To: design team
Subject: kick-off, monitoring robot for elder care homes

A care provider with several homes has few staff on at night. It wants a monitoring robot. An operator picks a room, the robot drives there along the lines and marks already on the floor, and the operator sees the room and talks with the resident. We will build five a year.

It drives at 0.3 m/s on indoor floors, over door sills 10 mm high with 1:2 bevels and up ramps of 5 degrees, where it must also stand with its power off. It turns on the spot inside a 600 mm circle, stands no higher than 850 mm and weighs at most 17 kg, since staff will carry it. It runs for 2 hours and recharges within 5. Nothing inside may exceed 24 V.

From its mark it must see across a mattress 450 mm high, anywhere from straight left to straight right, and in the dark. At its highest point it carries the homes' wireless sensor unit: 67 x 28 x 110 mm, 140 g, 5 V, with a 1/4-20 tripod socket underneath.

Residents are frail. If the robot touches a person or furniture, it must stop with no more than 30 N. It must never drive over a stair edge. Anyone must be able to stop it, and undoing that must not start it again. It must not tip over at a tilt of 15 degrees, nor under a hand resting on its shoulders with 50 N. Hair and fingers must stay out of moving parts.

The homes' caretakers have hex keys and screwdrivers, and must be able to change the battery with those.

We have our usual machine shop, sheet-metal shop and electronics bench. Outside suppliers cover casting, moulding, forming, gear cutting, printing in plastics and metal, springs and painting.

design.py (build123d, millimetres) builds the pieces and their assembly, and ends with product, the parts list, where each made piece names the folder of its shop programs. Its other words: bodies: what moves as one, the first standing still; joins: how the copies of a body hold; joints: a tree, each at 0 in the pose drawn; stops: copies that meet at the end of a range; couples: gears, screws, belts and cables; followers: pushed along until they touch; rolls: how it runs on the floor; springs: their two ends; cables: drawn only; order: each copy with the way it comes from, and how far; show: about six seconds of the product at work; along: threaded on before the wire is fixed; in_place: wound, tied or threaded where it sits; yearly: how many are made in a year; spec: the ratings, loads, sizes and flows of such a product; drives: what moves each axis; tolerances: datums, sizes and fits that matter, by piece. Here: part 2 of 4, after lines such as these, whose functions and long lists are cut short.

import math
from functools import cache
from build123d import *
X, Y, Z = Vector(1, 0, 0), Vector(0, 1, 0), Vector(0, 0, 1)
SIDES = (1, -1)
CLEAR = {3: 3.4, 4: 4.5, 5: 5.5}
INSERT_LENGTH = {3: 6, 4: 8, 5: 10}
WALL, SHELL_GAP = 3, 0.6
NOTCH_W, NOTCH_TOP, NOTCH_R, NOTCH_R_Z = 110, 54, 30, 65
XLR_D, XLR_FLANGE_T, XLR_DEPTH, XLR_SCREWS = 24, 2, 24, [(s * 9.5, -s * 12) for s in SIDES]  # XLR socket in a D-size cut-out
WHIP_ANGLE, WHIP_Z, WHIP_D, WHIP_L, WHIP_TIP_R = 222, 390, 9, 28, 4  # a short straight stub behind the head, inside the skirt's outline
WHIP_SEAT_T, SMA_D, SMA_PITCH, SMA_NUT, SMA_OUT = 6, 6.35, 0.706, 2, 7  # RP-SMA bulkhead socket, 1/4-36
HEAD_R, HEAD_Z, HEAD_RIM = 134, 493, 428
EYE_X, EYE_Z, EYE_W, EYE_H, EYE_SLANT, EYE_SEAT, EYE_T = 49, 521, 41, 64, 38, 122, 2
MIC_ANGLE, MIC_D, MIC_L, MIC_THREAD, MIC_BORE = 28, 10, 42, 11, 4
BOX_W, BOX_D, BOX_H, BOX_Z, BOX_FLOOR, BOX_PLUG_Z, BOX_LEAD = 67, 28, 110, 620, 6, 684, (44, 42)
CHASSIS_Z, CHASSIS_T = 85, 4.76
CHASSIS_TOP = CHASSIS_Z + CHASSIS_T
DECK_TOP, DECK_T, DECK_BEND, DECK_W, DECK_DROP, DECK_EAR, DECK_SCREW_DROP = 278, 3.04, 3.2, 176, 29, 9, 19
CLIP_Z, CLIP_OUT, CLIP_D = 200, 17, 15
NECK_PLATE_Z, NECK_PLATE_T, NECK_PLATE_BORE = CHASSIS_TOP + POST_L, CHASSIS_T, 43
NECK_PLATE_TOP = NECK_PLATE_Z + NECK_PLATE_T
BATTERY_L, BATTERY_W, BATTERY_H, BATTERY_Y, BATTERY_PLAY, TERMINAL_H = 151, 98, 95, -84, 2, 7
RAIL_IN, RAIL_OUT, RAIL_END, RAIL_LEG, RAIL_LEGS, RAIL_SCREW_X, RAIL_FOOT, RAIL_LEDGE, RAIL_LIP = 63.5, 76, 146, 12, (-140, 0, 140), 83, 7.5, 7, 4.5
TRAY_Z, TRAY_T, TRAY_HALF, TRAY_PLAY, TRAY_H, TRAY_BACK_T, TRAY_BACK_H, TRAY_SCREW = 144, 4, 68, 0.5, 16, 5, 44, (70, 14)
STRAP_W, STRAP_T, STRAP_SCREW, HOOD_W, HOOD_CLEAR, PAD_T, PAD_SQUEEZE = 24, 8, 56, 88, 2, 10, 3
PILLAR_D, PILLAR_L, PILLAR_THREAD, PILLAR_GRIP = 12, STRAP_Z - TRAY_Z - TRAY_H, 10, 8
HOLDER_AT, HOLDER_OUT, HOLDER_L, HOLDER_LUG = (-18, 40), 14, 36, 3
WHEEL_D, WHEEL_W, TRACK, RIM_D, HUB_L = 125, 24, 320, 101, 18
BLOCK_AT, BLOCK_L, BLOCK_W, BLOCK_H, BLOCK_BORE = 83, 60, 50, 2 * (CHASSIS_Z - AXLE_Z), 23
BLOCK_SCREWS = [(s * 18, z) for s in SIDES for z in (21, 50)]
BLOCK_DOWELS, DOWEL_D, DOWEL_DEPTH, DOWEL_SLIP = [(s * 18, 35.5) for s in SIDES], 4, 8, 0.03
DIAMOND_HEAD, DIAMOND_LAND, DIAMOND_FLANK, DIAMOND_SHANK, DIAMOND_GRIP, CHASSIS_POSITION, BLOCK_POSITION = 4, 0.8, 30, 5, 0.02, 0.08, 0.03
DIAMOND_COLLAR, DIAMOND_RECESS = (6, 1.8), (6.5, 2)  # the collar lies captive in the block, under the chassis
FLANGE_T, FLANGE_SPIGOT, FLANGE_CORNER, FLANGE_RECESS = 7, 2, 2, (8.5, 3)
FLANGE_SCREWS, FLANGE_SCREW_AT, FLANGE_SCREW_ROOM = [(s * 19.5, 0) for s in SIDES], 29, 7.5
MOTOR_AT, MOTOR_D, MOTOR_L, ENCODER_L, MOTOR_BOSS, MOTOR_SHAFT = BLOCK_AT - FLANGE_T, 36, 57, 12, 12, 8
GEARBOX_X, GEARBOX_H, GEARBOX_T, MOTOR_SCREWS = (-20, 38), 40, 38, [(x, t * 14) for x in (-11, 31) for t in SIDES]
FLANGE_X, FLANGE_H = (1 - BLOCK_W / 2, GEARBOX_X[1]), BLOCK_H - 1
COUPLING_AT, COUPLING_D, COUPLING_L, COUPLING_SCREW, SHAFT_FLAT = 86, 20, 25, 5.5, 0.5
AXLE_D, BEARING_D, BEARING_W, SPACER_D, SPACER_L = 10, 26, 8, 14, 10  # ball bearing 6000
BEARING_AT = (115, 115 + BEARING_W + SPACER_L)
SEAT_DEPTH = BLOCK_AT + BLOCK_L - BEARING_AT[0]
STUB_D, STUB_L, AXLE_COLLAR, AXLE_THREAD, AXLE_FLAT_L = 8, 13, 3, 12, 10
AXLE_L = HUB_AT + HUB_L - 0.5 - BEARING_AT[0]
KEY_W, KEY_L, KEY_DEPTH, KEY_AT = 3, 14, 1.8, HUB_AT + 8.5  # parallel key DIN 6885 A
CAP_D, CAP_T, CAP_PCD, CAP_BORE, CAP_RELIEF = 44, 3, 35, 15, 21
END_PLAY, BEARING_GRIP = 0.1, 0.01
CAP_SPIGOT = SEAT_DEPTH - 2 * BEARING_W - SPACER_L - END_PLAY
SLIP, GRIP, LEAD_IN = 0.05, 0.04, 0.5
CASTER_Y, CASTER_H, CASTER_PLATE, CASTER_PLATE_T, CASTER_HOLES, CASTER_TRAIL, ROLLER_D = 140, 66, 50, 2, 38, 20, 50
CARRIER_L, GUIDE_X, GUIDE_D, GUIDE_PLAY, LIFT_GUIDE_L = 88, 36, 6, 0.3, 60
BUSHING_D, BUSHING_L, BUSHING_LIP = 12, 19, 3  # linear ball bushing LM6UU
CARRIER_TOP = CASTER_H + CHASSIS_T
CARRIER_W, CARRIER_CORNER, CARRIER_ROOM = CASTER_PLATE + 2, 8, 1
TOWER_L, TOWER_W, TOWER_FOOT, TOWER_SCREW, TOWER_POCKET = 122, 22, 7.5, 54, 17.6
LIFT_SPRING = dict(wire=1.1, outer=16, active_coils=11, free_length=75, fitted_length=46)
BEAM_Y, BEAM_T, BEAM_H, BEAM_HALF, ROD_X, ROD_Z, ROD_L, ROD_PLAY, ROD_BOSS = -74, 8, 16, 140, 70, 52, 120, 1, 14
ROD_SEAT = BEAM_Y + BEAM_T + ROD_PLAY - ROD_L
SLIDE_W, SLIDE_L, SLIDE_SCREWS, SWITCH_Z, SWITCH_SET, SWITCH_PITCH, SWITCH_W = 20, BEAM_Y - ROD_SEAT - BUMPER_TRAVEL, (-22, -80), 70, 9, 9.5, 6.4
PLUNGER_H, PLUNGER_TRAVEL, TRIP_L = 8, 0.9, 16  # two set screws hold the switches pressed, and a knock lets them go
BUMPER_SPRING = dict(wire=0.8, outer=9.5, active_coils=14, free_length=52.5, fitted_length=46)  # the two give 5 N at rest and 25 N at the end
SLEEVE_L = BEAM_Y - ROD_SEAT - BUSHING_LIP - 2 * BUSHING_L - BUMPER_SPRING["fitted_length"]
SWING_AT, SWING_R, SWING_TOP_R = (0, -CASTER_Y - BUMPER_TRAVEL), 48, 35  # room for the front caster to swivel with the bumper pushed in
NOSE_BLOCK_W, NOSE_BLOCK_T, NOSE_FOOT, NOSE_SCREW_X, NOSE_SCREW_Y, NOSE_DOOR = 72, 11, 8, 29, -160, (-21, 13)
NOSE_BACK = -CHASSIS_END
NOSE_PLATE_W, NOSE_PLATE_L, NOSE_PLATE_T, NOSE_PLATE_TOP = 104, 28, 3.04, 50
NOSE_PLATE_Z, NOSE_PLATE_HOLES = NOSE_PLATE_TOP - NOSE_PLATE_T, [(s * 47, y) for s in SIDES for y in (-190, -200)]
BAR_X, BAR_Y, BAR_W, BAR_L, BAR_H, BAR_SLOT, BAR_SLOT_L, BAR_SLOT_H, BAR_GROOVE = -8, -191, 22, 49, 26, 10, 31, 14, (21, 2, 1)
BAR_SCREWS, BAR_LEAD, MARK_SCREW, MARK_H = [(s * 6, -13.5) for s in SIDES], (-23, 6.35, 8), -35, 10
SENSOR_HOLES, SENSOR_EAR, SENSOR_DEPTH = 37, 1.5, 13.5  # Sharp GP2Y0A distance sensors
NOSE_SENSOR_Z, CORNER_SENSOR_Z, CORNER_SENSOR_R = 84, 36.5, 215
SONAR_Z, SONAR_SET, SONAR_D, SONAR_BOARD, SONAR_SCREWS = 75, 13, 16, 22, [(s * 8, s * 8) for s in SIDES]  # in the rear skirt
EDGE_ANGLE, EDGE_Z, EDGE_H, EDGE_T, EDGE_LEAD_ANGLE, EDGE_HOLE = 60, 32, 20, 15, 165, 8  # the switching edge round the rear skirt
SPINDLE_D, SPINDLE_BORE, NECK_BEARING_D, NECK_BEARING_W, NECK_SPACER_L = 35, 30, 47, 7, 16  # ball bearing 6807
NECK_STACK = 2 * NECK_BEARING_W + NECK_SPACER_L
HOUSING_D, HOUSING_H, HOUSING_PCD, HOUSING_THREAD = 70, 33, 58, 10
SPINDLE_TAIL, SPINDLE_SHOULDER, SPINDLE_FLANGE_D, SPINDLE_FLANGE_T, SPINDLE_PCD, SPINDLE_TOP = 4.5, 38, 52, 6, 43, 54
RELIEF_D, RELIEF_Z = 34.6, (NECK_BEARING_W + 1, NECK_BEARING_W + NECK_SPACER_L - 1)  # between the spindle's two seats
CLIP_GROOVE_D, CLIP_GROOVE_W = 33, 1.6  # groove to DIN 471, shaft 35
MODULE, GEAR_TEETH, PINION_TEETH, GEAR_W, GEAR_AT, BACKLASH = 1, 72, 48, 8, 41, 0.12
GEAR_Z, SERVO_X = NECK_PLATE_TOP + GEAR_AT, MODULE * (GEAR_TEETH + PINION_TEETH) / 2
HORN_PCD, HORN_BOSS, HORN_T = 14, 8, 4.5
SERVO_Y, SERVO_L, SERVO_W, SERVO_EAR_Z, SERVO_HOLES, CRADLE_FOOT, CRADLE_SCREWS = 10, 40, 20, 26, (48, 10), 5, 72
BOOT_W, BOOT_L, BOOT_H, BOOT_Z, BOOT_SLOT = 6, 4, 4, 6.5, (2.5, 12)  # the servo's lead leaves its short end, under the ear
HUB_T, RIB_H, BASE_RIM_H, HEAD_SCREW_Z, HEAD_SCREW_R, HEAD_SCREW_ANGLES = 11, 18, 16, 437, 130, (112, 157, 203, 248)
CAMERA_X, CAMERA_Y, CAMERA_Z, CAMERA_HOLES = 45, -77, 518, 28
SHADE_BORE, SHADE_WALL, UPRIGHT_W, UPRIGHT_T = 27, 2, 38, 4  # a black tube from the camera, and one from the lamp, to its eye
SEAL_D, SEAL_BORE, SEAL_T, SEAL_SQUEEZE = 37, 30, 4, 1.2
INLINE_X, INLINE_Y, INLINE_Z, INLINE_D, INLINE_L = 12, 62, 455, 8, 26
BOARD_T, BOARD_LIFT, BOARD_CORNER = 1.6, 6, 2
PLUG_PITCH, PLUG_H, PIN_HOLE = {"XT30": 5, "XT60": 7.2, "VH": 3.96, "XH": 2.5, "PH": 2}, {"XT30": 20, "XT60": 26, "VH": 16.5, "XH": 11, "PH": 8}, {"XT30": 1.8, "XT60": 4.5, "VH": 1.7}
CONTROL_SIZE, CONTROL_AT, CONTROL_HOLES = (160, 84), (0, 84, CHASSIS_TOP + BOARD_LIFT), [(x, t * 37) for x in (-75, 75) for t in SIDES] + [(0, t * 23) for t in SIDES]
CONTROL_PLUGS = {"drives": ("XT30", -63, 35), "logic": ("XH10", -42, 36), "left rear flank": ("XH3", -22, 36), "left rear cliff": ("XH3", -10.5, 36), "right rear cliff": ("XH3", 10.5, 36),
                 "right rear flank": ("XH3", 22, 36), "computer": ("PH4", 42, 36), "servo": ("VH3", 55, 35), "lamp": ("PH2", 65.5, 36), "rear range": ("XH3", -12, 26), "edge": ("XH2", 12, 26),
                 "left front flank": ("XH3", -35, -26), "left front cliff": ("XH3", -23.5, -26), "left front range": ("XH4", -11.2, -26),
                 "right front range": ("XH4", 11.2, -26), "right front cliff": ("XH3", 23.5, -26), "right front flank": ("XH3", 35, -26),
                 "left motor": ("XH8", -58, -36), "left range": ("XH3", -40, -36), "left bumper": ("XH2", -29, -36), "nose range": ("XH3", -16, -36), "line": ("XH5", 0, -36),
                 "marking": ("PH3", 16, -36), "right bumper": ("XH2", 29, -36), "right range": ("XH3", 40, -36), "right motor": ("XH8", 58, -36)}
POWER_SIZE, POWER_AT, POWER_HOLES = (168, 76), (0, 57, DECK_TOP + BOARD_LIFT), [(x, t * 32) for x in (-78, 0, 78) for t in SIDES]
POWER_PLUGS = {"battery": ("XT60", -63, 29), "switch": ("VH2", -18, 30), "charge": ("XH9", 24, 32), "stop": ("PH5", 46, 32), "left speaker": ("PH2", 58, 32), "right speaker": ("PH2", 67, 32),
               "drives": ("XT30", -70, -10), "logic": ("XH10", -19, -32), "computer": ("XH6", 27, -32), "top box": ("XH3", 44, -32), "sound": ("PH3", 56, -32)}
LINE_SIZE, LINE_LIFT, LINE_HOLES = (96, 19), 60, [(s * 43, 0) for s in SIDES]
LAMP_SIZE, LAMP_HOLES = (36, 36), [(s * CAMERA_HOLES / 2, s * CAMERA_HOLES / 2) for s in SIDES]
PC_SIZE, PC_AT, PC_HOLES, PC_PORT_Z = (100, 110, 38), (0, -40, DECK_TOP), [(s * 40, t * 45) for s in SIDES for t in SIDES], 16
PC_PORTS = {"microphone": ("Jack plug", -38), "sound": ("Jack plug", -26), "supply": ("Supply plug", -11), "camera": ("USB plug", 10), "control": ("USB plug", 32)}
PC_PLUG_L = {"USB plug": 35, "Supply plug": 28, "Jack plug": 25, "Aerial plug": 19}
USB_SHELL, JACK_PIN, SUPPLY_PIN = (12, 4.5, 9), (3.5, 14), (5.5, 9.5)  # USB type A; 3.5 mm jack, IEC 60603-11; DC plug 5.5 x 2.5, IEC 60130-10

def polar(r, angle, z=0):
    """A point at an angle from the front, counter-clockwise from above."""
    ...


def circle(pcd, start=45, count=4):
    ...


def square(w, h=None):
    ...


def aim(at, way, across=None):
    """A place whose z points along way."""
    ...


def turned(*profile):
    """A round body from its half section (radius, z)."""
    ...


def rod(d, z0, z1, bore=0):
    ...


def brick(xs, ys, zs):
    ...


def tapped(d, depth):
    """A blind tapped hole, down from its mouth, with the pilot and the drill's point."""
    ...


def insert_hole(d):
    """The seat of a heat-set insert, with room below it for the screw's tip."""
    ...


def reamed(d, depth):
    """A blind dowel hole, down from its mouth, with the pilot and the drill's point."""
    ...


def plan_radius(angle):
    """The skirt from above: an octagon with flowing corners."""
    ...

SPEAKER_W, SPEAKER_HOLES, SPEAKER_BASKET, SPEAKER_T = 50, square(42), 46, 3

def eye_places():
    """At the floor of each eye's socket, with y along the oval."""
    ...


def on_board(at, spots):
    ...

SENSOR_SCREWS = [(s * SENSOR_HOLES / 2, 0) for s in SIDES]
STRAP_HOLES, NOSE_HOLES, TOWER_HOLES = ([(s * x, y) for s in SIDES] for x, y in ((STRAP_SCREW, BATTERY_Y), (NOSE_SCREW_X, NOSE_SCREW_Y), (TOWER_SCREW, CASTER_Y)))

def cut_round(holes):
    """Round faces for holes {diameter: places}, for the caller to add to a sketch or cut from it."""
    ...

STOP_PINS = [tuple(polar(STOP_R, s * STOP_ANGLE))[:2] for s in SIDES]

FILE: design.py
@cache
def make_battery_rail():
    """A grooved beam on three legs, alike at both ends so that it serves either side. z = 0 is the chassis."""
    floor = TRAY_Z - CHASSIS_TOP
    roof, screw = floor + TRAY_T + TRAY_PLAY, floor + TRAY_SCREW[1]
    with BuildPart() as rail:
        add(brick((RAIL_IN, RAIL_OUT), (-RAIL_END, RAIL_END), (floor - RAIL_LEDGE, roof + RAIL_LIP)))
        with Locations([(0, y) for y in RAIL_LEGS]):
            add(brick((RAIL_IN, RAIL_OUT), (-RAIL_LEG / 2, RAIL_LEG / 2), (0, floor - 1)))
            add(brick((RAIL_IN, RAIL_SCREW_X + 6), (-RAIL_LEG / 2, RAIL_LEG / 2), (0, RAIL_FOOT)))
            add(Pos(RAIL_SCREW_X, 0) * rod(CLEAR[4], 0, RAIL_FOOT), mode=Mode.SUBTRACT)
        for s in SIDES:
            add(brick((RAIL_IN, RAIL_OUT), (s * (RAIL_END - 14), s * RAIL_END), (roof, screw + 6)))
            add(aim((TRAY_SCREW[0], s * RAIL_END, screw), s * Y) * insert_hole(4), mode=Mode.SUBTRACT)
        # The groove, with a lead-in at each mouth
        with BuildSketch(Plane.YZ.offset(RAIL_IN)):
            half = [(RAIL_END - 5, floor), (RAIL_END, floor - 1.5), (RAIL_END, roof + 1.5), (RAIL_END - 5, roof)]
            Polygon(*half, *[(-y, z) for y, z in half[::-1]], align=None)
        extrude(amount=TRAY_HALF + TRAY_PLAY - RAIL_IN, mode=Mode.SUBTRACT)
    return rail.part


@cache
def make_tray():
    """The drawer: a pocket for the battery in front, a seat for its fuse, and a back wall with a hand hole. z = 0 is its underside."""
    pocket = (BATTERY_W + BATTERY_PLAY, BATTERY_L + BATTERY_PLAY)
    front, opening = BATTERY_Y - pocket[1] / 2 - WALL, HOLDER_AT[1] + HOLDER_L / 2 + 8
    with BuildPart() as tray:
        with BuildSketch() as floor:
            with Locations((0, (front + RAIL_END) / 2)):
                Rectangle(2 * TRAY_HALF, RAIL_END - front)
            chamfer(floor.vertices().group_by(Axis.Y)[0], 5)
            # Open over the caster's guide pins, and under the battery
            with Locations((0, (opening + RAIL_END) / 2)):
                Rectangle(pocket[0], RAIL_END - opening, mode=Mode.SUBTRACT)
            with Locations([(0, BATTERY_Y + s * 41) for s in SIDES]):
                RectangleRounded(70, 46, 8, mode=Mode.SUBTRACT)
        extrude(amount=TRAY_T)
        with BuildSketch():
            with Locations((0, BATTERY_Y)):
                RectangleRounded(pocket[0] + 2 * WALL, pocket[1] + 2 * WALL, 2 + WALL)
                RectangleRounded(*pocket, 2, mode=Mode.SUBTRACT)
            with Locations(STRAP_HOLES):
                Circle(PILLAR_D / 2 - 0.2)
            with Locations((HOLDER_AT[0] - HOLDER_OUT / 2, HOLDER_AT[1])):
                RectangleRounded(2 * HOLDER_OUT, 16, 3)
        extrude(amount=TRAY_H)
        # Two cheeks let the loaded drawer be carried by its back wall
        with BuildSketch([Plane.YZ.offset(s * (pocket[0] + WALL) / 2) for s in SIDES]):
            Polygon((BATTERY_Y + STRAP_W, 0), (RAIL_END, 0), (RAIL_END, TRAY_BACK_H), (opening, TRAY_BACK_H - 6), (BATTERY_Y + STRAP_W, TRAY_H), align=None)
        extrude(amount=WALL / 2, both=True)
        with Locations(STRAP_HOLES):
            add([rod(CLEAR[4], 0, TRAY_H), rod(7.6, 0, TRAY_H - PILLAR_GRIP)], mode=Mode.SUBTRACT)
        add(Pos(*HOLDER_AT, TRAY_H) * insert_hole(4), mode=Mode.SUBTRACT)
        with BuildSketch(Plane.XZ.offset(-RAIL_END)) as back:
            Rectangle(2 * RAIL_OUT, TRAY_BACK_H, align=(Align.CENTER, Align.MIN))
            fillet(back.vertices().group_by(Axis.Y)[-1], 16)
            with Locations((0, TRAY_BACK_H - 22)):
                SlotOverall(90, 24, mode=Mode.SUBTRACT)
            add(cut_round({CLEAR[4]: [(s * TRAY_SCREW[0], TRAY_SCREW[1]) for s in SIDES]}), mode=Mode.SUBTRACT)
        extrude(amount=-TRAY_BACK_T)
    return tray.part


@cache
def make_strap():
    """It insulates, and its hood covers both terminals. z = 0 lies on the pillars."""
    end, top = BATTERY_L / 2 + 2, HOOD_CLEAR + WALL
    with BuildPart() as strap:
        with BuildSketch():
            RectangleRounded(2 * STRAP_SCREW + PILLAR_D + 2, STRAP_W, 3)
            add(cut_round({CLEAR[4]: [(s * STRAP_SCREW, 0) for s in SIDES]}), mode=Mode.SUBTRACT)
        extrude(amount=STRAP_T)
        add(brick((-HOOD_W / 2, HOOD_W / 2), (0, end), (HOOD_CLEAR, top)))
        with Locations([(k * (HOOD_W - WALL) / 2, 0) for k in (-1, 0, 1)]):
            add(brick((-WALL / 2, WALL / 2), (STRAP_W / 2, end), (HOOD_CLEAR - TERMINAL_H, top)))
    return strap.part


@cache
def make_pillar():
    with BuildPart() as pillar:
        add(rod(PILLAR_D, 0, PILLAR_L))
        with Locations(aim((0, 0, 0), -Z), (0, 0, PILLAR_L)):
            add(tapped(4, PILLAR_THREAD), mode=Mode.SUBTRACT)
    return pillar.part


@cache
def make_battery_pad():
    with BuildPart() as pad:
        with BuildSketch():
            RectangleRounded(BATTERY_W - 8, STRAP_W - 2, 2)
        extrude(amount=PAD_T)
    return pad.part


# ---- Wheel drives: z runs outward along the axle, y is up ----

SET_SCREW_AT = (COUPLING_AT + COUPLING_SCREW, COUPLING_AT + COUPLING_L - COUPLING_SCREW)
KEY_HOLE_D, BLOCK_THREADS = 8, {3: 8, 5: 11}


@cache
def make_drive_block():
    with BuildPart() as block:
        Box(BLOCK_W, BLOCK_H, BLOCK_L, align=(Align.CENTER, Align.CENTER, Align.MIN))
        bore, seat = BLOCK_BORE / 2, BEARING_D / 2
        add(turned((0, 0), (bore + LEAD_IN, 0), (bore, LEAD_IN), (bore, BLOCK_L - SEAT_DEPTH), (seat, BLOCK_L - SEAT_DEPTH), (seat, BLOCK_L - LEAD_IN), (seat + LEAD_IN, BLOCK_L), (0, BLOCK_L)), mode=Mode.SUBTRACT)
        with Locations([(x, y, BLOCK_L) for x, y in circle(CAP_PCD)]):
            add(tapped(3, BLOCK_THREADS[3]), mode=Mode.SUBTRACT)
        with Locations([(x, y, BLOCK_L) for x, y in FLANGE_SCREWS]):
            CounterBoreHole(CLEAR[4] / 2, FLANGE_SCREW_ROOM / 2, BLOCK_L - FLANGE_SCREW_AT)
        with Locations([aim((x, BLOCK_H / 2, z), Y) for x, z in BLOCK_SCREWS]):
            add(tapped(5, BLOCK_THREADS[5]), mode=Mode.SUBTRACT)
        with Locations([aim((x, BLOCK_H / 2, z), Y) for x, z in BLOCK_DOWELS]):
            add(reamed(DOWEL_D, DOWEL_DEPTH), mode=Mode.SUBTRACT)
        with Locations([aim((x, BLOCK_H / 2, z), Y) for x, z in BLOCK_DOWELS[1:]]):
            add(rod(DIAMOND_RECESS[0], -DIAMOND_RECESS[1], 0), mode=Mode.SUBTRACT)
        # The key reaches the coupling's set screw through here
        add(aim((0, 0, SET_SCREW_AT[1] - BLOCK_AT), Y) * rod(KEY_HOLE_D, 0, BLOCK_H), mode=Mode.SUBTRACT)
    return block.part


@cache
def make_motor_flange():
    spigot = (BLOCK_BORE - SLIP) / 2
    with BuildPart() as flange:
        with BuildSketch():
            with Locations((sum(FLANGE_X) / 2, 0)):
                RectangleRounded(FLANGE_X[1] - FLANGE_X[0], FLANGE_H, FLANGE_CORNER)
        extrude(amount=FLANGE_T)
        top = FLANGE_T + FLANGE_SPIGOT
        add(turned((0, 1), (spigot, 1), (spigot, top - LEAD_IN), (spigot - LEAD_IN, top), (0, top)))
        add(rod(MOTOR_BOSS, 0, top), mode=Mode.SUBTRACT)
        with Locations([(x, y, FLANGE_T) for x, y in MOTOR_SCREWS]):
            CounterBoreHole(CLEAR[4] / 2, FLANGE_RECESS[0] / 2, FLANGE_RECESS[1])
        with Locations(FLANGE_SCREWS):
            Hole(2)
    return flange.part


@cache
def make_axle():
    """z = 0 is the collar's face that the inner bearing lies on."""
    seat, stub, collar, end = (AXLE_D + BEARING_GRIP) / 2, STUB_D / 2 - 0.01, SPACER_D / 2, -AXLE_COLLAR - STUB_L
    with BuildPart() as axle:
        add(turned((0, end), (stub - LEAD_IN, end), (stub, end + LEAD_IN), (stub, -AXLE_COLLAR), (collar, -AXLE_COLLAR), (collar, 0), (seat, 0), (seat, AXLE_L - LEAD_IN), (seat - LEAD_IN, AXLE_L), (0, AXLE_L)))
        add(Pos(0, 0, AXLE_L) * tapped(4, AXLE_THREAD), mode=Mode.SUBTRACT)
        add(brick((-5, 5), (STUB_D / 2 - SHAFT_FLAT, 6), (end, end + AXLE_FLAT_L)), mode=Mode.SUBTRACT)
        with BuildSketch(Plane.XZ.offset(KEY_DEPTH - AXLE_D / 2)):
            with Locations((0, KEY_AT - BEARING_AT[0])):
                SlotOverall(KEY_L, KEY_W, rotation=90)
        extrude(amount=-KEY_W, mode=Mode.SUBTRACT)
    return axle.part


def ring(d, bore, length, edge=0.3):
    r, q = d / 2, bore / 2
    with BuildPart() as sleeve:
        add(turned((q, 0), (r, 0), (r, length - edge), (r - edge, length), (q + edge, length), (q, length - edge)))
    return sleeve.part


@cache
def make_axle_spacer():
    return ring(SPACER_D, AXLE_D + 0.1, SPACER_L)


@cache
def make_bearing_cap():
    """Stops the outer ring only, with end play, and keeps hair off the bearing. z = 0 is the block's face."""
    spigot = (BEARING_D - SLIP) / 2
    with BuildPart() as cap:
        add(turned((CAP_BORE / 2, CAP_T), (CAP_BORE / 2, 0), (CAP_RELIEF / 2, 0), (CAP_RELIEF / 2, -CAP_SPIGOT), (spigot - LEAD_IN, -CAP_SPIGOT), (spigot, LEAD_IN - CAP_SPIGOT), (spigot, 0), (CAP_D / 2, 0), (CAP_D / 2, CAP_T)))
        with Locations(circle(CAP_PCD)):
            Hole(CLEAR[3] / 2)
    return cap.part


# ---- Caster mounts and bumper guides ----

@cache
def make_caster_block():
    with BuildPart() as block:
        with BuildSketch():
            RectangleRounded(CASTER_PLATE, CASTER_PLATE, 6)
            add(cut_round({CLEAR[4]: square(CASTER_HOLES), 36: [(0, 0)]}), mode=Mode.SUBTRACT)
        extrude(amount=CHASSIS_Z - CASTER_H)
    return block.part


CARRIER_TAPS = {4: square(CASTER_HOLES), 5: [(s * GUIDE_X, 0) for s in SIDES]}


@cache
def make_carrier():
    with BuildPart() as plate:
        with BuildSketch():
            RectangleRounded(CARRIER_L, CARRIER_W, CARRIER_CORNER)
            add(cut_round(CARRIER_TAPS), mode=Mode.SUBTRACT)
        extrude(amount=CHASSIS_T)
    return plate.part


def bushing_bore(length):
    """Up from a lip, with a lead-in at its mouth."""
    r, q = (BUSHING_D + GUIDE_PLAY) / 2, GUIDE_D / 2 + 0.5
    return turned((0, 0), (q, 0), (q, BUSHING_LIP), (r, BUSHING_LIP), (r, length - LEAD_IN), (r + LEAD_IN, length), (0, length))


@cache
def make_spring_tower():
    """Bridges the chassis's window and stops the carrier, with the spring between two pairs of ball bushings."""
    top = CARRIER_TOP + LIFT_GUIDE_L - CHASSIS_TOP
    with BuildPart() as tower:
        with BuildSketch():
            SlotOverall(TOWER_L, TOWER_W)
        extrude(amount=TOWER_FOOT)
        add([rod(TOWER_W, 0, top - 8), brick((-GUIDE_X, GUIDE_X), (-9, -6), (0, top - 8)), brick((-GUIDE_X, GUIDE_X), (6, 9), (0, top - 8))])
        with Locations(CARRIER_TAPS[5]):
            add(rod(18, 0, top))
            add(bushing_bore(top), mode=Mode.SUBTRACT)
        with Locations([(s * TOWER_SCREW, 0) for s in SIDES]):
            Hole(CLEAR[4] / 2)
        add(rod(TOWER_POCKET, -1, CARRIER_TOP + LIFT_SPRING["fitted_length"] - CHASSIS_TOP), mode=Mode.SUBTRACT)
    return tower.part


def coil(spring):
    with BuildPart() as tube:
        add(rod(spring["outer"], 0, spring["fitted_length"], spring["outer"] - 2 * spring["wire"]))
    return tube.part


@cache
def make_caster_spring():
    return coil(LIFT_SPRING)


@cache
def make_bumper_spring():
    return coil(BUMPER_SPRING)


@cache
def make_bumper_guide():
    """The rod's axis is y; y = 0 is the face that the beam rests on. The spring keeps bushings and sleeve against the lip."""
    top = CHASSIS_Z - ROD_Z
    with BuildPart() as guide:
        with BuildSketch(Plane.YZ):
            with Locations((-SLIDE_L / 2, (top - 9) / 2)):
                Rectangle(SLIDE_L, top + 9)
            with Locations((sum(SLIDE_SCREWS) / 2, 18)):
                RectangleRounded(30, 18, 5, mode=Mode.SUBTRACT)
        extrude(amount=SLIDE_W / 2, both=True)
        add(aim((0, 0, 0), -Y) * bushing_bore(SLIDE_L), mode=Mode.SUBTRACT)
        with Locations([(0, y, top) for y in SLIDE_SCREWS]):
            add(insert_hole(4), mode=Mode.SUBTRACT)
        with Locations([aim((0, -SWITCH_SET, SWITCH_Z - ROD_Z + s * SWITCH_PITCH / 2), X) for s in SIDES]):
            add(rod(1.7, -SLIDE_W, SLIDE_W), mode=Mode.SUBTRACT)
    return guide.part


@cache
def make_guide_sleeve():
    return ring(BUSHING_D, GUIDE_D + 2, SLEEVE_L)


# ---- Nose fitting ----

NOSE_FRONT = NOSE_BACK - NOSE_BLOCK_T
BAR_HOLES = on_board((BAR_X, BAR_Y), BAR_SCREWS)


@cache
def make_nose_block():
    """Hangs over the chassis's front edge and closes the notch from behind, with a door for the bar to give way into"""
    with BuildPart() as block:
        add(brick((-NOSE_BLOCK_W / 2, NOSE_BLOCK_W / 2), (NOSE_FRONT, NOSE_BACK), (NOTCH_TOP, CHASSIS_TOP + NOSE_FOOT)))
        add(brick((-NOSE_BLOCK_W / 2, NOSE_BLOCK_W / 2), (NOSE_FRONT, 2 * NOSE_SCREW_Y - NOSE_BACK), (CHASSIS_TOP, CHASSIS_TOP + NOSE_FOOT)))
        add(brick(NOSE_DOOR, (NOSE_FRONT, NOSE_BACK), (NOTCH_TOP, NOSE_PLATE_TOP + BAR_H + 1.5)), mode=Mode.SUBTRACT)
        with Locations([(x, y, CHASSIS_TOP) for x, y in NOSE_HOLES]):
            Cylinder(CLEAR[4] / 2, 3 * NOSE_FOOT, mode=Mode.SUBTRACT)
        with Locations([aim((x, NOSE_FRONT, NOSE_SENSOR_Z), -Y) for x, _ in SENSOR_SCREWS]):
            add(rod(2.3, -NOSE_BLOCK_T + 1.5, 0), mode=Mode.SUBTRACT)
    return block.part


@cache
def make_nose_plate():
    with BuildPart() as plate:
        with BuildSketch():
            with Locations((0, ROD_SEAT - NOSE_PLATE_L / 2)):
                RectangleRounded(NOSE_PLATE_W, NOSE_PLATE_L, 2)
            add(cut_round({CLEAR[3]: NOSE_PLATE_HOLES + BAR_HOLES, 2 * SWING_TOP_R: [SWING_AT]}), mode=Mode.SUBTRACT)
        extrude(amount=NOSE_PLATE_T)
    return plate.part


@cache
def make_nose_bar():
    """Carries the marking sensor ahead of the skirt, in a slot that is open below; its lead leaves by a notch in the right cheek."""
    (at, width, depth), (notch, notch_w, notch_h) = BAR_GROOVE, BAR_LEAD
    with BuildPart() as bar:
        add(brick((-BAR_W / 2, BAR_W / 2), (-BAR_L, 0), (0, BAR_H)))
        with BuildSketch():
            with Locations((0, -BAR_L)):
                RectangleRounded(BAR_SLOT, 2 * BAR_SLOT_L, 3.5)
        extrude(amount=BAR_SLOT_H, mode=Mode.SUBTRACT)
        add(brick((-BAR_W, BAR_W), (-BAR_L, depth - BAR_L), (at, at + width)), mode=Mode.SUBTRACT)
        add(brick((0, BAR_W), (notch - notch_w / 2, notch + notch_w / 2), (0, notch_h)), mode=Mode.SUBTRACT)
        with Locations([aim((x, y, 0), -Z) for x, y in BAR_SCREWS], aim((0, MARK_SCREW, BAR_SLOT_H), -Z)):
            add(tapped(3, 8), mode=Mode.SUBTRACT)
    return bar.part


# ---- Neck and head ----

@cache
def make_neck_housing():
    seat, out, lip = NECK_BEARING_D / 2, HOUSING_D / 2, NECK_PLATE_BORE / 2
    with BuildPart() as housing:
        add(turned((seat + LEAD_IN, 0), (out - LEAD_IN, 0), (out, LEAD_IN), (out, HOUSING_H), (lip, HOUSING_H), (lip, NECK_STACK), (seat, NECK_STACK), (seat, LEAD_IN)))
        with Locations([aim((x, y, 0), -Z) for x, y in circle(HOUSING_PCD)]):
            add(tapped(4, HOUSING_THREAD), mode=Mode.SUBTRACT)
        with Locations(STOP_PINS):
            Hole(DOWEL_D / 2)
    return housing.part


@cache
def make_neck_spacer():
    return ring(NECK_BEARING_D - 0.1, NECK_PLATE_BORE, NECK_SPACER_L)


@cache
def make_spindle_spacer():
    """Between the inner rings, and as long as the spacer between the outer ones."""
    return ring(SPINDLE_SHOULDER, SPINDLE_D + 0.1, NECK_SPACER_L)


SPINDLE_FLANGE_AT = GEAR_AT - SPINDLE_FLANGE_T
STOP_LUG_Z = GEAR_AT - SPINDLE_FLANGE_T / 2


@cache
def make_spindle():
    seat, bore, groove, flange, shoulder = SPINDLE_D / 2 + BEARING_GRIP, SPINDLE_BORE / 2, CLIP_GROOVE_D / 2, SPINDLE_FLANGE_D / 2, SPINDLE_SHOULDER / 2
    spigot = (SPINDLE_D - SLIP) / 2
    with BuildPart() as spindle:
        add(turned((bore + LEAD_IN, -SPINDLE_TAIL), (seat - LEAD_IN, -SPINDLE_TAIL), (seat, LEAD_IN - SPINDLE_TAIL), (seat, -CLIP_GROOVE_W), (groove, -CLIP_GROOVE_W), (groove, 0), (seat, 0),
                   (seat, RELIEF_Z[0]), (RELIEF_D / 2, RELIEF_Z[0]), (RELIEF_D / 2, RELIEF_Z[1]), (seat, RELIEF_Z[1]),
                   (seat, NECK_STACK), (shoulder, NECK_STACK), (shoulder, SPINDLE_FLANGE_AT), (flange, SPINDLE_FLANGE_AT), (flange, GEAR_AT), (spigot, GEAR_AT),
                   (spigot, SPINDLE_TOP - LEAD_IN), (spigot - LEAD_IN, SPINDLE_TOP), (bore + LEAD_IN, SPINDLE_TOP), (bore, SPINDLE_TOP - LEAD_IN), (bore, LEAD_IN - SPINDLE_TAIL)))
        with Locations(circle(SPINDLE_PCD)):
            Hole(2)
        add(aim((0, -flange, STOP_LUG_Z), -Y) * rod(DOWEL_D, -flange / 2, 1), mode=Mode.SUBTRACT)
    return spindle.part


def gear_outline(teeth):
    """Involute teeth of 20 degrees, the first on +x."""
    pitch, pressure = MODULE * teeth / 2, math.radians(20)
    base, root, tip = pitch * math.cos(pressure), pitch - 1.25 * MODULE, pitch + MODULE
    involute = lambda a: math.tan(a) - a
    half = lambda r: (math.pi * MODULE / 2 - BACKLASH) / (2 * pitch) + involute(pressure) - involute(math.acos(min(base / r, 1)))
    at = lambda r, a: (r * math.cos(a), r * math.sin(a))
    edges, step = [], 2 * math.pi / teeth
    for k in range(teeth):
        up, down = ([at(r, k * step + s * half(r)) for r in (root, pitch, tip)] for s in (-1, 1))
        edges += [Edge.make_three_point_arc(*up), Edge.make_line(up[2], down[2]), Edge.make_three_point_arc(*down[::-1]), Edge.make_line(down[0], at(root, (k + 1) * step - half(root)))]
    return Face(Wire(edges))


def spur_gear(teeth, bore, holes, screw):
    with BuildPart() as gear:
        extrude(gear_outline(teeth), amount=GEAR_W, dir=Z)
        add(turned((0, 0), (bore / 2 + LEAD_IN, 0), (bore / 2, LEAD_IN), (bore / 2, GEAR_W), (0, GEAR_W)), mode=Mode.SUBTRACT)
        with Locations(holes):
            Hole(CLEAR[screw] / 2)
    return gear.part

@cache
def make_neck_gear():
    return spur_gear(GEAR_TEETH, SPINDLE_D, circle(SPINDLE_PCD), 4)


@cache
def make_pinion():
    return spur_gear(PINION_TEETH, HORN_BOSS, circle(HORN_PCD), 3)


@cache
def make_servo_cradle():
    """Two pillars for the servo's ears, joined by a web. The servo slides in from +x, its lead through a slot in the front pillar."""
    reach = SERVO_HOLES[0] / 2
    with BuildPart() as cradle:
        with BuildSketch():
            RectangleRounded(SERVO_W + 8, CRADLE_SCREWS + 12, 5)
            add(cut_round({CLEAR[4]: [(0, s * CRADLE_SCREWS / 2) for s in SIDES]}), mode=Mode.SUBTRACT)
        extrude(amount=CRADLE_FOOT)
        add(brick((-SERVO_W / 2 - 4, SERVO_W / 2), (-reach - 5, reach + 5), (0, SERVO_EAR_Z)))
        add(brick((-SERVO_W / 2 - 0.3, SERVO_W), (-SERVO_L / 2 - 0.3, SERVO_L / 2 + 0.3), (0, SERVO_EAR_Z)), mode=Mode.SUBTRACT)
        add(brick((-BOOT_W / 2 - 1, SERVO_W), (-reach - 5, 0), BOOT_SLOT), mode=Mode.SUBTRACT)
        with Locations([(x, y, SERVO_EAR_Z) for x, y in square(*SERVO_HOLES[::-1])]):
            add(rod(2.3, -12, 0), mode=Mode.SUBTRACT)
    return cradle.part


def head_screw_places():
    return [aim(polar(HEAD_SCREW_R, a, HEAD_SCREW_Z), polar(1, a), Z) for a in HEAD_SCREW_ANGLES]


def inline_places():
    return [aim((s * INLINE_X, INLINE_Y, INLINE_Z), Y, X) for s in SIDES]


def eye_mounts():
    """Lamp behind the right-hand eye, camera behind the left-hand one."""
    return [aim((s * CAMERA_X, CAMERA_Y, CAMERA_Z), -Y, X) for s in SIDES]


def seal_places():
    """On the end of each shade, parallel to its eye."""
    ends = [Plane(place).offset(SEAL_SQUEEZE - SEAL_T - EYE_T) for place in eye_places()]
    return [aim(mount.position + Y * (end.origin - mount.position).dot(end.z_dir) / end.z_dir.Y, end.z_dir) for mount, end in zip(eye_mounts(), ends)]


@cache
def make_head_base():
    """Floor of the head, with its hub, rim, ribs and two uprights. Each carries a shade that reaches to its eye and is shut behind by the board, so no light passes from lamp to camera."""
    hub, rim, floor, top = GEAR_Z + GEAR_W, HEAD_R - WALL - SHELL_GAP, HEAD_RIM + 2.5, HEAD_RIM + BASE_RIM_H
    seat, stop = SPINDLE_D / 2 + 0.1, NECK_PLATE_TOP + SPINDLE_TOP + 0.3
    with BuildPart() as base:
        add(turned((seat + LEAD_IN, hub), (28, hub), (28, HEAD_RIM), (rim, HEAD_RIM), (rim, top - 1), (rim - 1, top), (rim - WALL, top), (rim - WALL, floor), (28, floor), (28, hub + HUB_T),
                   (SPINDLE_BORE / 2 + 2, hub + HUB_T), (SPINDLE_BORE / 2, hub + HUB_T - 2), (SPINDLE_BORE / 2, stop), (seat, stop), (seat, hub + LEAD_IN)))
        add(rod(60, HEAD_RIM, floor + RIB_H, 52))
        with BuildSketch(Plane.XZ, mode=Mode.PRIVATE) as section:
            Polygon((27, floor - 1), (rim - 1, floor - 1), (rim - 1, floor + 8), (30, floor + RIB_H), (27, floor + RIB_H), align=None)
        rib = extrude(section.sketch, amount=WALL / 2, both=True, mode=Mode.PRIVATE)
        with PolarLocations(0, 6):
            add(rib)
        with Locations(circle(SPINDLE_PCD)):
            add(rod(CLEAR[4], hub, top), mode=Mode.SUBTRACT)
        for place in head_screw_places():
            add(place * brick((floor - 1 - HEAD_SCREW_Z, top - HEAD_SCREW_Z), (-6, 6), (-13, -0.5)))
            add([place * brick((-20, 20), (-12, 12), (0, 3)), place * insert_hole(4)], mode=Mode.SUBTRACT)
        for s, place, seal in zip(SIDES, eye_mounts(), seal_places()):
            x, back = s * CAMERA_X, CAMERA_Y - BOARD_T
            add(brick((x - UPRIGHT_W / 2, x + UPRIGHT_W / 2), (back - UPRIGHT_T, back), (floor - 1, CAMERA_Z + UPRIGHT_W / 2)))
            with BuildSketch(Plane.YZ.offset(x)):
                Polygon((back - 1, floor - 1), (back + 30, floor - 1), (back, CAMERA_Z - 20), (back - 1, CAMERA_Z - 20), align=None)
            extrude(amount=1.5, both=True)
            add(place * rod(SHADE_BORE + 2 * SHADE_WALL, BOARD_T, 50) - seal * rod(100, 0, 50))
            add(seal * rod(SEAL_D, -SHADE_WALL, 0))
            add(place * rod(SHADE_BORE, 0, 50), mode=Mode.SUBTRACT)
            for spot in LAMP_HOLES:
                add(place * Pos(*spot) * rod(5, BOARD_T, 12))
                add(place * Pos(*spot) * rod(1.7, 0, 10.5), mode=Mode.SUBTRACT)
        # A clip for each of the two connectors at which the dome comes off
        for place in inline_places():
            add(place * brick((-INLINE_D / 2 - 1.5, INLINE_D / 2 + 1.5), (-INLINE_D / 2 + 1.5, INLINE_Z - floor + 1), (-5, 5)))
            add(place * rod(INLINE_D, -5, 5), mode=Mode.SUBTRACT)
    return base.part


@cache
def make_microphone_stalk():
    r = MIC_D / 2
    with BuildPart() as stalk:
        add(turned((MIC_BORE / 2, -MIC_THREAD), (3.4, -MIC_THREAD), (4, 0.6 - MIC_THREAD), (4, -2), (3.3, -2), (3.3, 0), (r, 0), (r, MIC_L), (MIC_BORE / 2, MIC_L)))
    return stalk.part


# ---- Boards ----

def family(kind):
    return kind if kind.startswith("XT") else kind[:2]


def poles(kind):
    return 2 if kind.startswith("XT") else int(kind[2:])


def bare_board(size, holes, hole_d=3.2, plugs=()):
    with BuildPart() as board:
        with BuildSketch():
            RectangleRounded(*size, BOARD_CORNER)
            pins = {d: [(x + (k - (poles(kind) - 1) / 2) * PLUG_PITCH[series], y) for kind, x, y in plugs if family(kind) == series for k in range(poles(kind))] for series, d in PIN_HOLE.items()}
            add(cut_round({hole_d: holes, **pins}), mode=Mode.SUBTRACT)
        extrude(amount=BOARD_T)
    return board.part


@cache
def make_control_board():
    return bare_board(CONTROL_SIZE, CONTROL_HOLES, plugs=CONTROL_PLUGS.values())


@cache
def make_power_board():
    return bare_board(POWER_SIZE, POWER_HOLES, plugs=POWER_PLUGS.values())


@cache
def make_line_board():
    return bare_board(LINE_SIZE, LINE_HOLES)


@cache
def make_lamp_board():
    return bare_board(LAMP_SIZE, LAMP_HOLES, 2.4)



def hexagon(across, z0, z1):
    with BuildPart() as body:
        with BuildSketch(Plane.XY.offset(z0)):
            RegularPolygon(across / 2, 6, major_radius=False)
        extrude(amount=z1 - z0)
    return body.part


def shank(d, length):
    return [(d / 2, 0), (d / 2, 0.12 * d - length), (0.38 * d, -length), (0, -length)]


@cache
def cap_screw(d, length):
    head, key = {3: (5.5, 2.5), 4: (7, 3), 5: (8.5, 4), 6.35: (9.5, 4.76)}[d]
    return turned((0, d), (0.45 * head, d), (head / 2, 0.9 * d), (head / 2, 0), *shank(d, length)) - hexagon(key, 0.45 * d, d)


@cache
def button_screw(d, length):
    head, key = {3: (5.7, 2), 4: (7.6, 2.5), 5: (9.5, 3)}[d]
    return turned((0, 0.55 * d), (0.39 * d, 0.55 * d), (0.455 * head, 0.22 * d), (head / 2, 0.08 * d), (head / 2, 0), *shank(d, length)) - hexagon(key, 0.2 * d, d)


@cache
def tapping_screw(d, length):
    head, high = 0.95 * d, 0.83 * d
    return turned((0, high), (0.62 * d, high), (head, 0.48 * d), (head, 0), (d / 2, 0), (d / 2, 0.8 * d - length), (0.1 * d, -length), (0, -length)) - [brick((-a, a), (-b, b), (high / 2, high)) for a, b in ((0.45 * d, 0.25), (0.25, 0.45 * d))]


@cache
def set_screw(d, length):
    return turned((0, 0), *shank(d, length)) - hexagon(d / 2, -d / 2, 0)


SHOULDER_THREAD = 9.5


@cache
def shoulder_screw(length):
    """Shoulder 6, thread M5; z = 0 is the shoulder's end."""
    return turned((0, length + 4.5), (5, length + 4.5), (5, length), (GUIDE_D / 2, length), (GUIDE_D / 2, 0), *shank(5, SHOULDER_THREAD)) - hexagon(3, length + 2, length + 5)


@cache
def insert(d):
    return rod(d + 1, -INSERT_LENGTH[d], 0, d)


@cache
def dowel(d, length):
    r, edge = d / 2, d / 10
    return turned((0, 0), (r - edge, 0), (r, edge), (r, length - edge), (r - edge, length), (0, length))


@cache
def diamond_pin():
    """z = 0 is the underside of its collar; the shank is pressed in (H7/p6). The head is relieved to two lands, which face along the axle, square to the line to the round dowel."""
    slope = math.tan(math.radians(DIAMOND_FLANK))
    tip = (math.sqrt(DOWEL_D ** 2 - DIAMOND_LAND ** 2) + DIAMOND_LAND / slope) / 2
    (collar_d, collar_t), r, edge = DIAMOND_COLLAR, (DOWEL_D + DIAMOND_GRIP) / 2, DOWEL_D / 10
    with BuildPart() as pin:
        with BuildSketch(Plane.XY.offset(collar_t)):
            Polygon((tip, 0), (0, tip * slope), (-tip, 0), (0, -tip * slope), align=None)
        extrude(amount=DIAMOND_HEAD)
        add(dowel(DOWEL_D, collar_t + DIAMOND_HEAD), mode=Mode.INTERSECT)
        add(turned((0, -DIAMOND_SHANK), (r - edge, -DIAMOND_SHANK), (r, edge - DIAMOND_SHANK), (r, 0), (collar_d / 2, 0), (collar_d / 2, collar_t), (0, collar_t)))
    return pin.part


STANDOFF_STUD, STANDOFF_THREAD = 4, 4.5


@cache
def standoff(length):
    """M3, male and female; z = 0 is the shoulder at its stud."""
    return hexagon(5.5, 0, length) + turned((0, 0), *shank(3, STANDOFF_STUD)) - rod(3, length - STANDOFF_THREAD, length)


@cache
def spring_pin(length):
    r = (DOWEL_D + GRIP) / 2
    return turned((1.2, 0), (r - 0.3, 0), (r, 0.7), (r, length - 0.7), (r - 0.3, length), (1.2, length)) - brick((-0.15, 0.15), (0, r), (0, length))


@cache
def bushing():
    return rod(BUSHING_D, 0, BUSHING_L, GUIDE_D + 0.03) - [rod(BUSHING_D, z, z + 1.1, 11.5) for z in (2.75, BUSHING_L - 3.85)]


@cache
def cable_clip():
    """z = 0 is the post's face."""
    eye = aim((CLIP_OUT, 0, CLIP_D / 2), Y)
    return brick((-6, CLIP_OUT), (-5, 5), (0, DECK_T)) + eye * rod(CLIP_D, -5, 5) - eye * rod(CLIP_D - 3, -5, 5) - rod(5.3, 0, DECK_T)


@cache
def fuse_holder():
    """z = 0 is its seat; a lead leaves each end, and the cap pulls off along z."""
    case = brick((HOLDER_OUT - 7, HOLDER_OUT + 7), (-HOLDER_L / 2, HOLDER_L / 2), (0, 14)) + brick((HOLDER_OUT - 5.5, HOLDER_OUT + 5.5), (-13, 13), (0, 28))
    return case + brick((-6, HOLDER_OUT), (-6, 6), (0, HOLDER_LUG)) - rod(4.3, 0, HOLDER_LUG)


@cache
def nut(d, across, high):
    return hexagon(across, 0, high) - rod(d, 0, high)


@cache
def tube(d, bore, length):
    return rod(d, 0, length, bore)


@cache
def outer_ring(d, bore, width):
    return turned((bore / 2, 0), (d / 2 - 0.3, 0), (d / 2, 0.3), (d / 2, width - 0.3), (d / 2 - 0.3, width), (bore / 2, width))


@cache
def t_nut():
    """For slot 6; z = 0 lies behind the slot's lips. Its sprung ball is left out"""
    with BuildPart() as part:
        with BuildSketch(Plane.XZ):
            Polygon((-2.9, 1), (-2.9, 0), (-5, 0), (-5, -1.4), (-3, -3.4), (3, -3.4), (5, -1.4), (5, 0), (2.9, 0), (2.9, 1), align=None)
        extrude(amount=5, both=True)
        Hole(2.5)
    return part.part


@cache
def gearmotor():
    """Worm gearbox, with motor and encoder along x; z = 0 is the gearbox's face."""
    case = brick(GEARBOX_X, (-GEARBOX_H / 2, GEARBOX_H / 2), (-GEARBOX_T, 0))
    case = fillet(case.edges().filter_by(Axis.Z), 3) + rod(MOTOR_BOSS - 0.04, 0, 4)
    r, end = MOTOR_D / 2, MOTOR_L + ENCODER_L
    motor = aim((GEARBOX_X[1], 0, -GEARBOX_T / 2), X) * turned((0, 0), (r, 0), (r, MOTOR_L), (r - 1, MOTOR_L), (r - 1, end), (0, end))
    return case + motor - rod(MOTOR_SHAFT + 0.06, -20, 4) - [Pos(*spot) * rod(4, -8, 0) for spot in MOTOR_SCREWS]


@cache
def gearmotor_shaft():
    return rod(MOTOR_SHAFT, -19.9, 20) - brick((-5, 5), (MOTOR_SHAFT / 2 - SHAFT_FLAT, 5), (8, 20))


@cache
def coupling():
    body = turned((STUB_D / 2, 0), (COUPLING_D / 2, 0), (COUPLING_D / 2, 10), (9.5, 10), (9.5, 15), (COUPLING_D / 2, 15), (COUPLING_D / 2, COUPLING_L), (STUB_D / 2, COUPLING_L))
    return body - [aim((0, 0, z - COUPLING_AT), Y) * rod(4, 0, 11) for z in SET_SCREW_AT]


@cache
def key():
    return extrude(Plane.XZ * SlotOverall(KEY_L, KEY_W, rotation=90), amount=KEY_W, dir=Y)


@cache
def wheel_centre():
    """z = 0 is the wheel's middle plane."""
    r, w, hub = RIM_D / 2, WHEEL_W / 2, HUB_L / 2
    body = turned((AXLE_D / 2 + 0.01, -hub), (13, -hub), (13, -2), (r - 3, -2), (r - 3, -w), (r, -w), (r, w), (r - 3, w), (r - 3, 2), (13, 2), (13, hub), (AXLE_D / 2 + 0.01, hub))
    return body - [Pos(*spot) * rod(22, -w, w) for spot in circle(60, 0, 6)] - brick((-KEY_W / 2, KEY_W / 2), (0, 6.4), (-w, w))


@cache
def tyre():
    body = rod(WHEEL_D, -WHEEL_W / 2, WHEEL_W / 2, RIM_D)
    return fillet([e for e in body.edges().filter_by(GeomType.CIRCLE) if e.radius > RIM_D / 2 + 1], 5)


@cache
def caster_plate():
    """The plate and fork of a caster stand on the floor, about its swivel; its roller is drawn about its own axle."""
    plate = Pos(0, 0, CASTER_H - CASTER_PLATE_T) * extrude(RectangleRounded(CASTER_PLATE, CASTER_PLATE, 5) - cut_round({CLEAR[4]: square(CASTER_HOLES)}), amount=CASTER_PLATE_T)
    return plate + turned((0, 54), (7, 54), (7, 55.95), (4, 55.95), (4, 59), (17, 59), (17, 65), (0, 65))


@cache
def caster_fork():
    axle = (CASTER_TRAIL, ROLLER_D / 2)
    leg = Plane.YZ * Polygon((-13, 57), (axle[0] - 6, axle[1] - 4), (axle[0], axle[1] - 7), (axle[0] + 6, axle[1] - 4), (axle[0] + 7, axle[1] + 2), (13, 57), align=None)
    legs = [Pos(s * 10.5, 0) * extrude(leg, amount=1, both=True) for s in SIDES]
    return rod(36, 56, 58.95, 8.1) + legs + aim((0, *axle), X) * rod(6, -13.5, 13.5)


@cache
def caster_roller():
    body = rod(ROLLER_D, -9.4, 9.4, 6.1)
    return body.fillet(4, [e for e in body.edges().filter_by(GeomType.CIRCLE) if e.radius > 10])


BATTERY_POLES = [(-s * 32, 70) for s in SIDES]  # the tips of its tabs, plus first


@cache
def battery():
    case = extrude(RectangleRounded(BATTERY_W, BATTERY_L, 4), amount=BATTERY_H)
    return case + [brick((x - 3.5, x + 3.5), (y - 12, y), (BATTERY_H, BATTERY_H + TERMINAL_H)) for x, y in BATTERY_POLES]


def pc_socket(name):
    """In the computer's own frame, looking out of it."""
    side, y = (-1, 0) if name == "aerial" else (1, PC_PORTS[name][1])
    return aim((side * PC_SIZE[0] / 2, y, PC_PORT_Z), side * X, Y)


@cache
def computer():
    w, d, h = PC_SIZE
    case = extrude(RectangleRounded(w, d, 5), amount=h) - [brick((x - 2, x + 2), (-d, d), (h - 8, h)) for x in range(-42, 43, 7)]
    wide, high, deep = USB_SHELL
    holes = {"USB plug": brick((-wide / 2, wide / 2), (-high / 2, high / 2), (-deep - 1, 0)), **{plug: rod(pin, -length - 1, 0) for plug, (pin, length) in (("Jack plug", JACK_PIN), ("Supply plug", SUPPLY_PIN))}}
    return case + pc_socket("aerial") * rod(SMA_D, 0, SMA_OUT) - [pc_socket(name) * holes[plug] for name, (plug, _) in PC_PORTS.items()] - [Pos(*spot) * rod(3, 0, 8) for spot in PC_HOLES]


@cache
def usb_plug():
    wide, high, deep = USB_SHELL
    length = PC_PLUG_L["USB plug"]
    return brick((-wide / 2, wide / 2), (-high / 2, high / 2 + GRIP), (-deep, 0)) + brick((-8, 8), (-4, 4), (0, length - 10)) + rod(6.5, 0, length)


@cache
def pin_plug(pin, d, length):
    """A jack or DC plug, with its moulded grip and bend guard."""
    r, deep = pin[0] / 2, pin[1]
    return turned((0, -deep), (r - 0.5, -deep), (r, 0.5 - deep), (r, 0), (d / 2, 0), (d / 2, length - 9), (2.5, length), (0, length))


@cache
def aerial_plug():
    """z = 0 is the computer's face."""
    return hexagon(8, 1, SMA_OUT + 2) + rod(4, SMA_OUT, PC_PLUG_L["Aerial plug"]) - rod(SMA_D, 0, SMA_OUT)


PLUG_L = 10


@cache
def round_plug():
    return turned((0, -8), (2, -8), (2, 0), (2.75, 0), (2.75, 7), (2, PLUG_L), (0, PLUG_L))


@cache
def connector(kind):
    """A board socket with its keyed plug in it: XT30, XT60, or JST VH, XH or PH with its number of poles."""
    high = PLUG_H[family(kind)]
    if kind.startswith("XT"):
        x, y, key = {"XT30": (5.1, 2.6, 1.5), "XT60": (7.8, 4.1, 2.6)}[kind]
        body = extrude(Polygon((-x, -y), (x - key, -y), (x, key - y), (x, y - key), (x - key, y), (-x, y), align=None), amount=high)
        return body - [brick((-2 * x, 2 * x), (s * (y - 0.4), s * 2 * y), (high / 2, high / 2 + 1)) for s in SIDES]
    half = (poles(kind) - 1) * PLUG_PITCH[family(kind)] / 2
    end, front, back, socket = {"VH": (1.95, -4.8, 3.7, 9.4), "XH": (2.45, -3.4, 2.35, 7), "PH": (1.95, -2.8, 1.7, 6)}[family(kind)]
    return brick((-half - end, half + end), (front, back), (0, socket)) + brick((-half - end + 0.85, half + end - 0.85), (front + 1, back - 0.65), (0, high)) + brick((-half, half), (0, back), (0, high - 1))


@cache
def inline_connector():
    """Socket and plug, drawn in one"""
    r, end = INLINE_D / 2, INLINE_L / 2
    return turned((0, -end), (r - 1.5, -end), (r, 3 - end), (r, end - 6), (r - 0.5, end - 6), (r - 0.5, end - 3), (r - 1.5, end), (0, end))


@cache
def sonar():
    """z = 0 is the face of its board; it looks along z."""
    board = Pos(0, 0, -BOARD_T) * extrude(RectangleRounded(SONAR_BOARD, SONAR_BOARD, 2) - cut_round({3.2: SONAR_SCREWS}), amount=BOARD_T)
    return board + rod(SONAR_D, 0, SONAR_SET) - rod(SONAR_D - 3, SONAR_SET - 1, SONAR_SET)


@cache
def switching_edge():
    """A hollow rubber profile with two contact strips inside; its hollow is left out"""
    angles = range(-EDGE_ANGLE, EDGE_ANGLE + 1, 5)
    with BuildPart() as edge:
        with BuildSketch(Plane.XY.offset(EDGE_Z)):
            with BuildLine():
                back, front = (Spline([polar(plan_radius(a) + out, 180 + a) for a in angles]) for out in (0, EDGE_T))
                Line(back @ 0, front @ 0)
                Line(back @ 1, front @ 1)
            make_face()
        extrude(amount=EDGE_H, dir=Z)
        fillet(edge.edges().sort_by(SortBy.LENGTH)[-2:], 8)
    return edge.part


@cache
def distance_sensor():
    """z = 0 is its back; it looks along z, and its plug is on +y."""
    ears = extrude(SlotOverall(SENSOR_HOLES + 7.5, 7.5) - cut_round({3.2: SENSOR_SCREWS}), amount=SENSOR_EAR)
    body = ears + brick((-14.75, 14.75), (-6.5, 6.5), (0, 7)) + brick((-14.5, 14.5), (-4.2, 4.2), (0, SENSOR_DEPTH)) + brick((-5, 5), (0, 12.5), (0, 6))
    return body - [Pos(s * 10, 0) * rod(6, SENSOR_DEPTH - 1, SENSOR_DEPTH) for s in SIDES]


@cache
def marking_sensor():
    return brick((-4.7, 4.7), (-11, 11), (-MARK_H, 0)) - rod(3.2, -MARK_H, 0) - Pos(0, -7) * rod(5, -MARK_H, 1 - MARK_H)


@cache
def microswitch():
    """Its holes lie along z, and its plunger points to +y."""
    body = brick((-10, 10), (-3, 7.2), (-SWITCH_W / 2, SWITCH_W / 2)) - brick((-1.55, 1.55), (4, 8), (-1.55, 1.55)) + [brick((x - 0.3, x + 0.3), (-7, 0), (-1.5, 1.5)) for x in (-7, 0, 7)]
    return body - [Pos(s * SWITCH_PITCH / 2, 0) * rod(2.4, -4, 4) for s in SIDES]


@cache
def plunger():
    return brick((-1.5, 1.5), (4, PLUNGER_H), (-1.5, 1.5))


@cache
def servo():
    """About its output; z = 0 is the neck plate."""
    top = GEAR_AT - HORN_T - 0.1
    ears = brick((-9.5, 9.5), (-27.5, 27.5), (SERVO_EAR_Z, SERVO_EAR_Z + 2.5)) - [Pos(*spot) * rod(3.4, 0, 40) for spot in square(*SERVO_HOLES[::-1])]
    boot = brick((-BOOT_W / 2, BOOT_W / 2), (-SERVO_L / 2 - BOOT_L, 0), (BOOT_Z - BOOT_H / 2, BOOT_Z + BOOT_H / 2))
    return Pos(0, SERVO_Y) * (brick((-SERVO_W / 2, SERVO_W / 2), (-SERVO_L / 2, SERVO_L / 2), (0.5, top)) + ears + boot) - rod(6.06, top - 6, top)


@cache
def servo_horn():
    boss = HORN_BOSS / 2 - 0.03
    return turned((0, -HORN_T - 6), (3, -HORN_T - 6), (3, -HORN_T), (10, -HORN_T), (10, 0), (boss, 0), (boss, 2), (0, 2)) - [Pos(*spot) * rod(3, -HORN_T, 0) for spot in circle(HORN_PCD)]


@cache
def camera():
    board = extrude(RectangleRounded(32, 32, 2) - cut_round({2.4: square(CAMERA_HOLES)}), amount=BOARD_T)
    return board + brick((-8, 8), (-8, 8), (0, 9)) + turned((0, 0), (6, 0), (6, 18), (7, 18), (7, 23), (5, 23), (5, 22), (0, 22)) + brick((-6, 6), (-3, 3), (-8, 0))


@cache
def speaker():
    flange = extrude(RectangleRounded(SPEAKER_W, SPEAKER_W, 4) - cut_round({3.2: SPEAKER_HOLES}), amount=SPEAKER_T)
    return flange + turned((0, -18), (14, -18), (14, -9), (SPEAKER_BASKET / 2, -3), (SPEAKER_BASKET / 2, 1), (0, 1)) - turned((0, -1), (7, -3), (21, SPEAKER_T), (0, SPEAKER_T))


@cache
def microphone():
    """An electret capsule under a black cap."""
    body = rod(MIC_D, 0, 9) + rod(MIC_BORE - 0.06, -5, 0)
    return fillet(body.edges().sort_by(Axis.Z)[-1], 4)


@cache
def top_box():
    with BuildPart() as box:
        with BuildSketch():
            RectangleRounded(BOX_W, BOX_D, 6)
        extrude(amount=BOX_H)
        fillet(box.edges().group_by(Axis.Z)[-1], 5)
        # A seam beside the row of lamps, and the openings on its face
        with BuildSketch(Plane.XZ.offset(BOX_D / 2)):
            with Locations((15.5, BOX_H / 2)):
                Rectangle(1.2, BOX_H)
        extrude(amount=-1.5, mode=Mode.SUBTRACT)
        with BuildSketch(Plane.XZ.offset(BOX_D / 2)):
            add(cut_round({4.5: [(-8, 77), (3, 77)], 3.5: [(24, 91), (24, 77)], 2.5: [(-23, 91), (24, 63), (24, 52), (24, 22)]}))
        extrude(amount=-5, mode=Mode.SUBTRACT)
        add([rod(6.35, 0, 9), aim((BOX_W / 2, 0, BOX_PLUG_Z - BOX_Z), X) * rod(4, -9, 0)], mode=Mode.SUBTRACT)
    return box.part


@cache
def whip():
    """A quarter-wave stub that screws down onto the socket's nut. z = 0 is the outside of the body"""
    with BuildPart() as stub:
        with BuildSketch(Plane.XY.offset(SMA_NUT)):
            Circle(WHIP_D / 2)
        extrude(amount=WHIP_L)
        fillet(stub.edges().sort_by(Axis.Z)[-1], WHIP_TIP_R)
        add(rod(SMA_D, SMA_NUT, SMA_OUT + 1), mode=Mode.SUBTRACT)
    return stub.part


@cache
def aerial_socket():
    return hexagon(9.5, -WHIP_SEAT_T - 2, -WHIP_SEAT_T) + rod(SMA_D, -WHIP_SEAT_T, SMA_OUT) + rod(4, -WHIP_SEAT_T - 6, -WHIP_SEAT_T)


@cache
def stop_button():
    body = turned((0, -34), (9, -34), (9, -14), (11, -14), (11, 0), (14.5, 0), (14.5, 7), (10, 7), (10, 12), (20, 13), (20, 19), (15, 23), (0, 25))
    return body + [Pos(*spot) * brick((-0.4, 0.4), (-1.4, 1.4), (-40, -30)) for spot in square(8)]


@cache
def rocker_switch():
    rocker = extrude(Plane.XZ * Polygon((-8.3, 1), (8.3, 1), (8.3, 5), (-8.3, 2.1), align=None), amount=5, both=True)
    return brick((-9.5, 9.5), (-6.35, 6.35), (-11, 0)) + brick((-10.5, 10.5), (-7.5, 7.5), (0, 2)) + rocker + [brick((s * 3.1, s * 3.9), (-2.4, 2.4), (-17.1, -10)) for s in SIDES]


@cache
def charging_socket():
    flange = extrude(RectangleRounded(26, 31, 3.5) - cut_round({3.2: XLR_SCREWS}), amount=XLR_FLANGE_T)
    body = flange + rod(XLR_D - 0.4, 5 - XLR_DEPTH, 0) + rod(12, -XLR_DEPTH, 0) - rod(19.4, -14, XLR_FLANGE_T, 15.8)
    return body - [Pos(*spot) * rod(1.7, -10, XLR_FLANGE_T) for spot in ((-3.8, 1.2), (-2, -3), (2, -3), (3.8, 1.2))]


@cache
def grommet(d, bore, t, lip):
    r, q = d / 2, bore / 2
    return turned((q, -lip), (r + lip, -lip), (r + lip, 0), (r, 0), (r, t), (r + lip, t), (r + lip, t + lip), (q, t + lip))
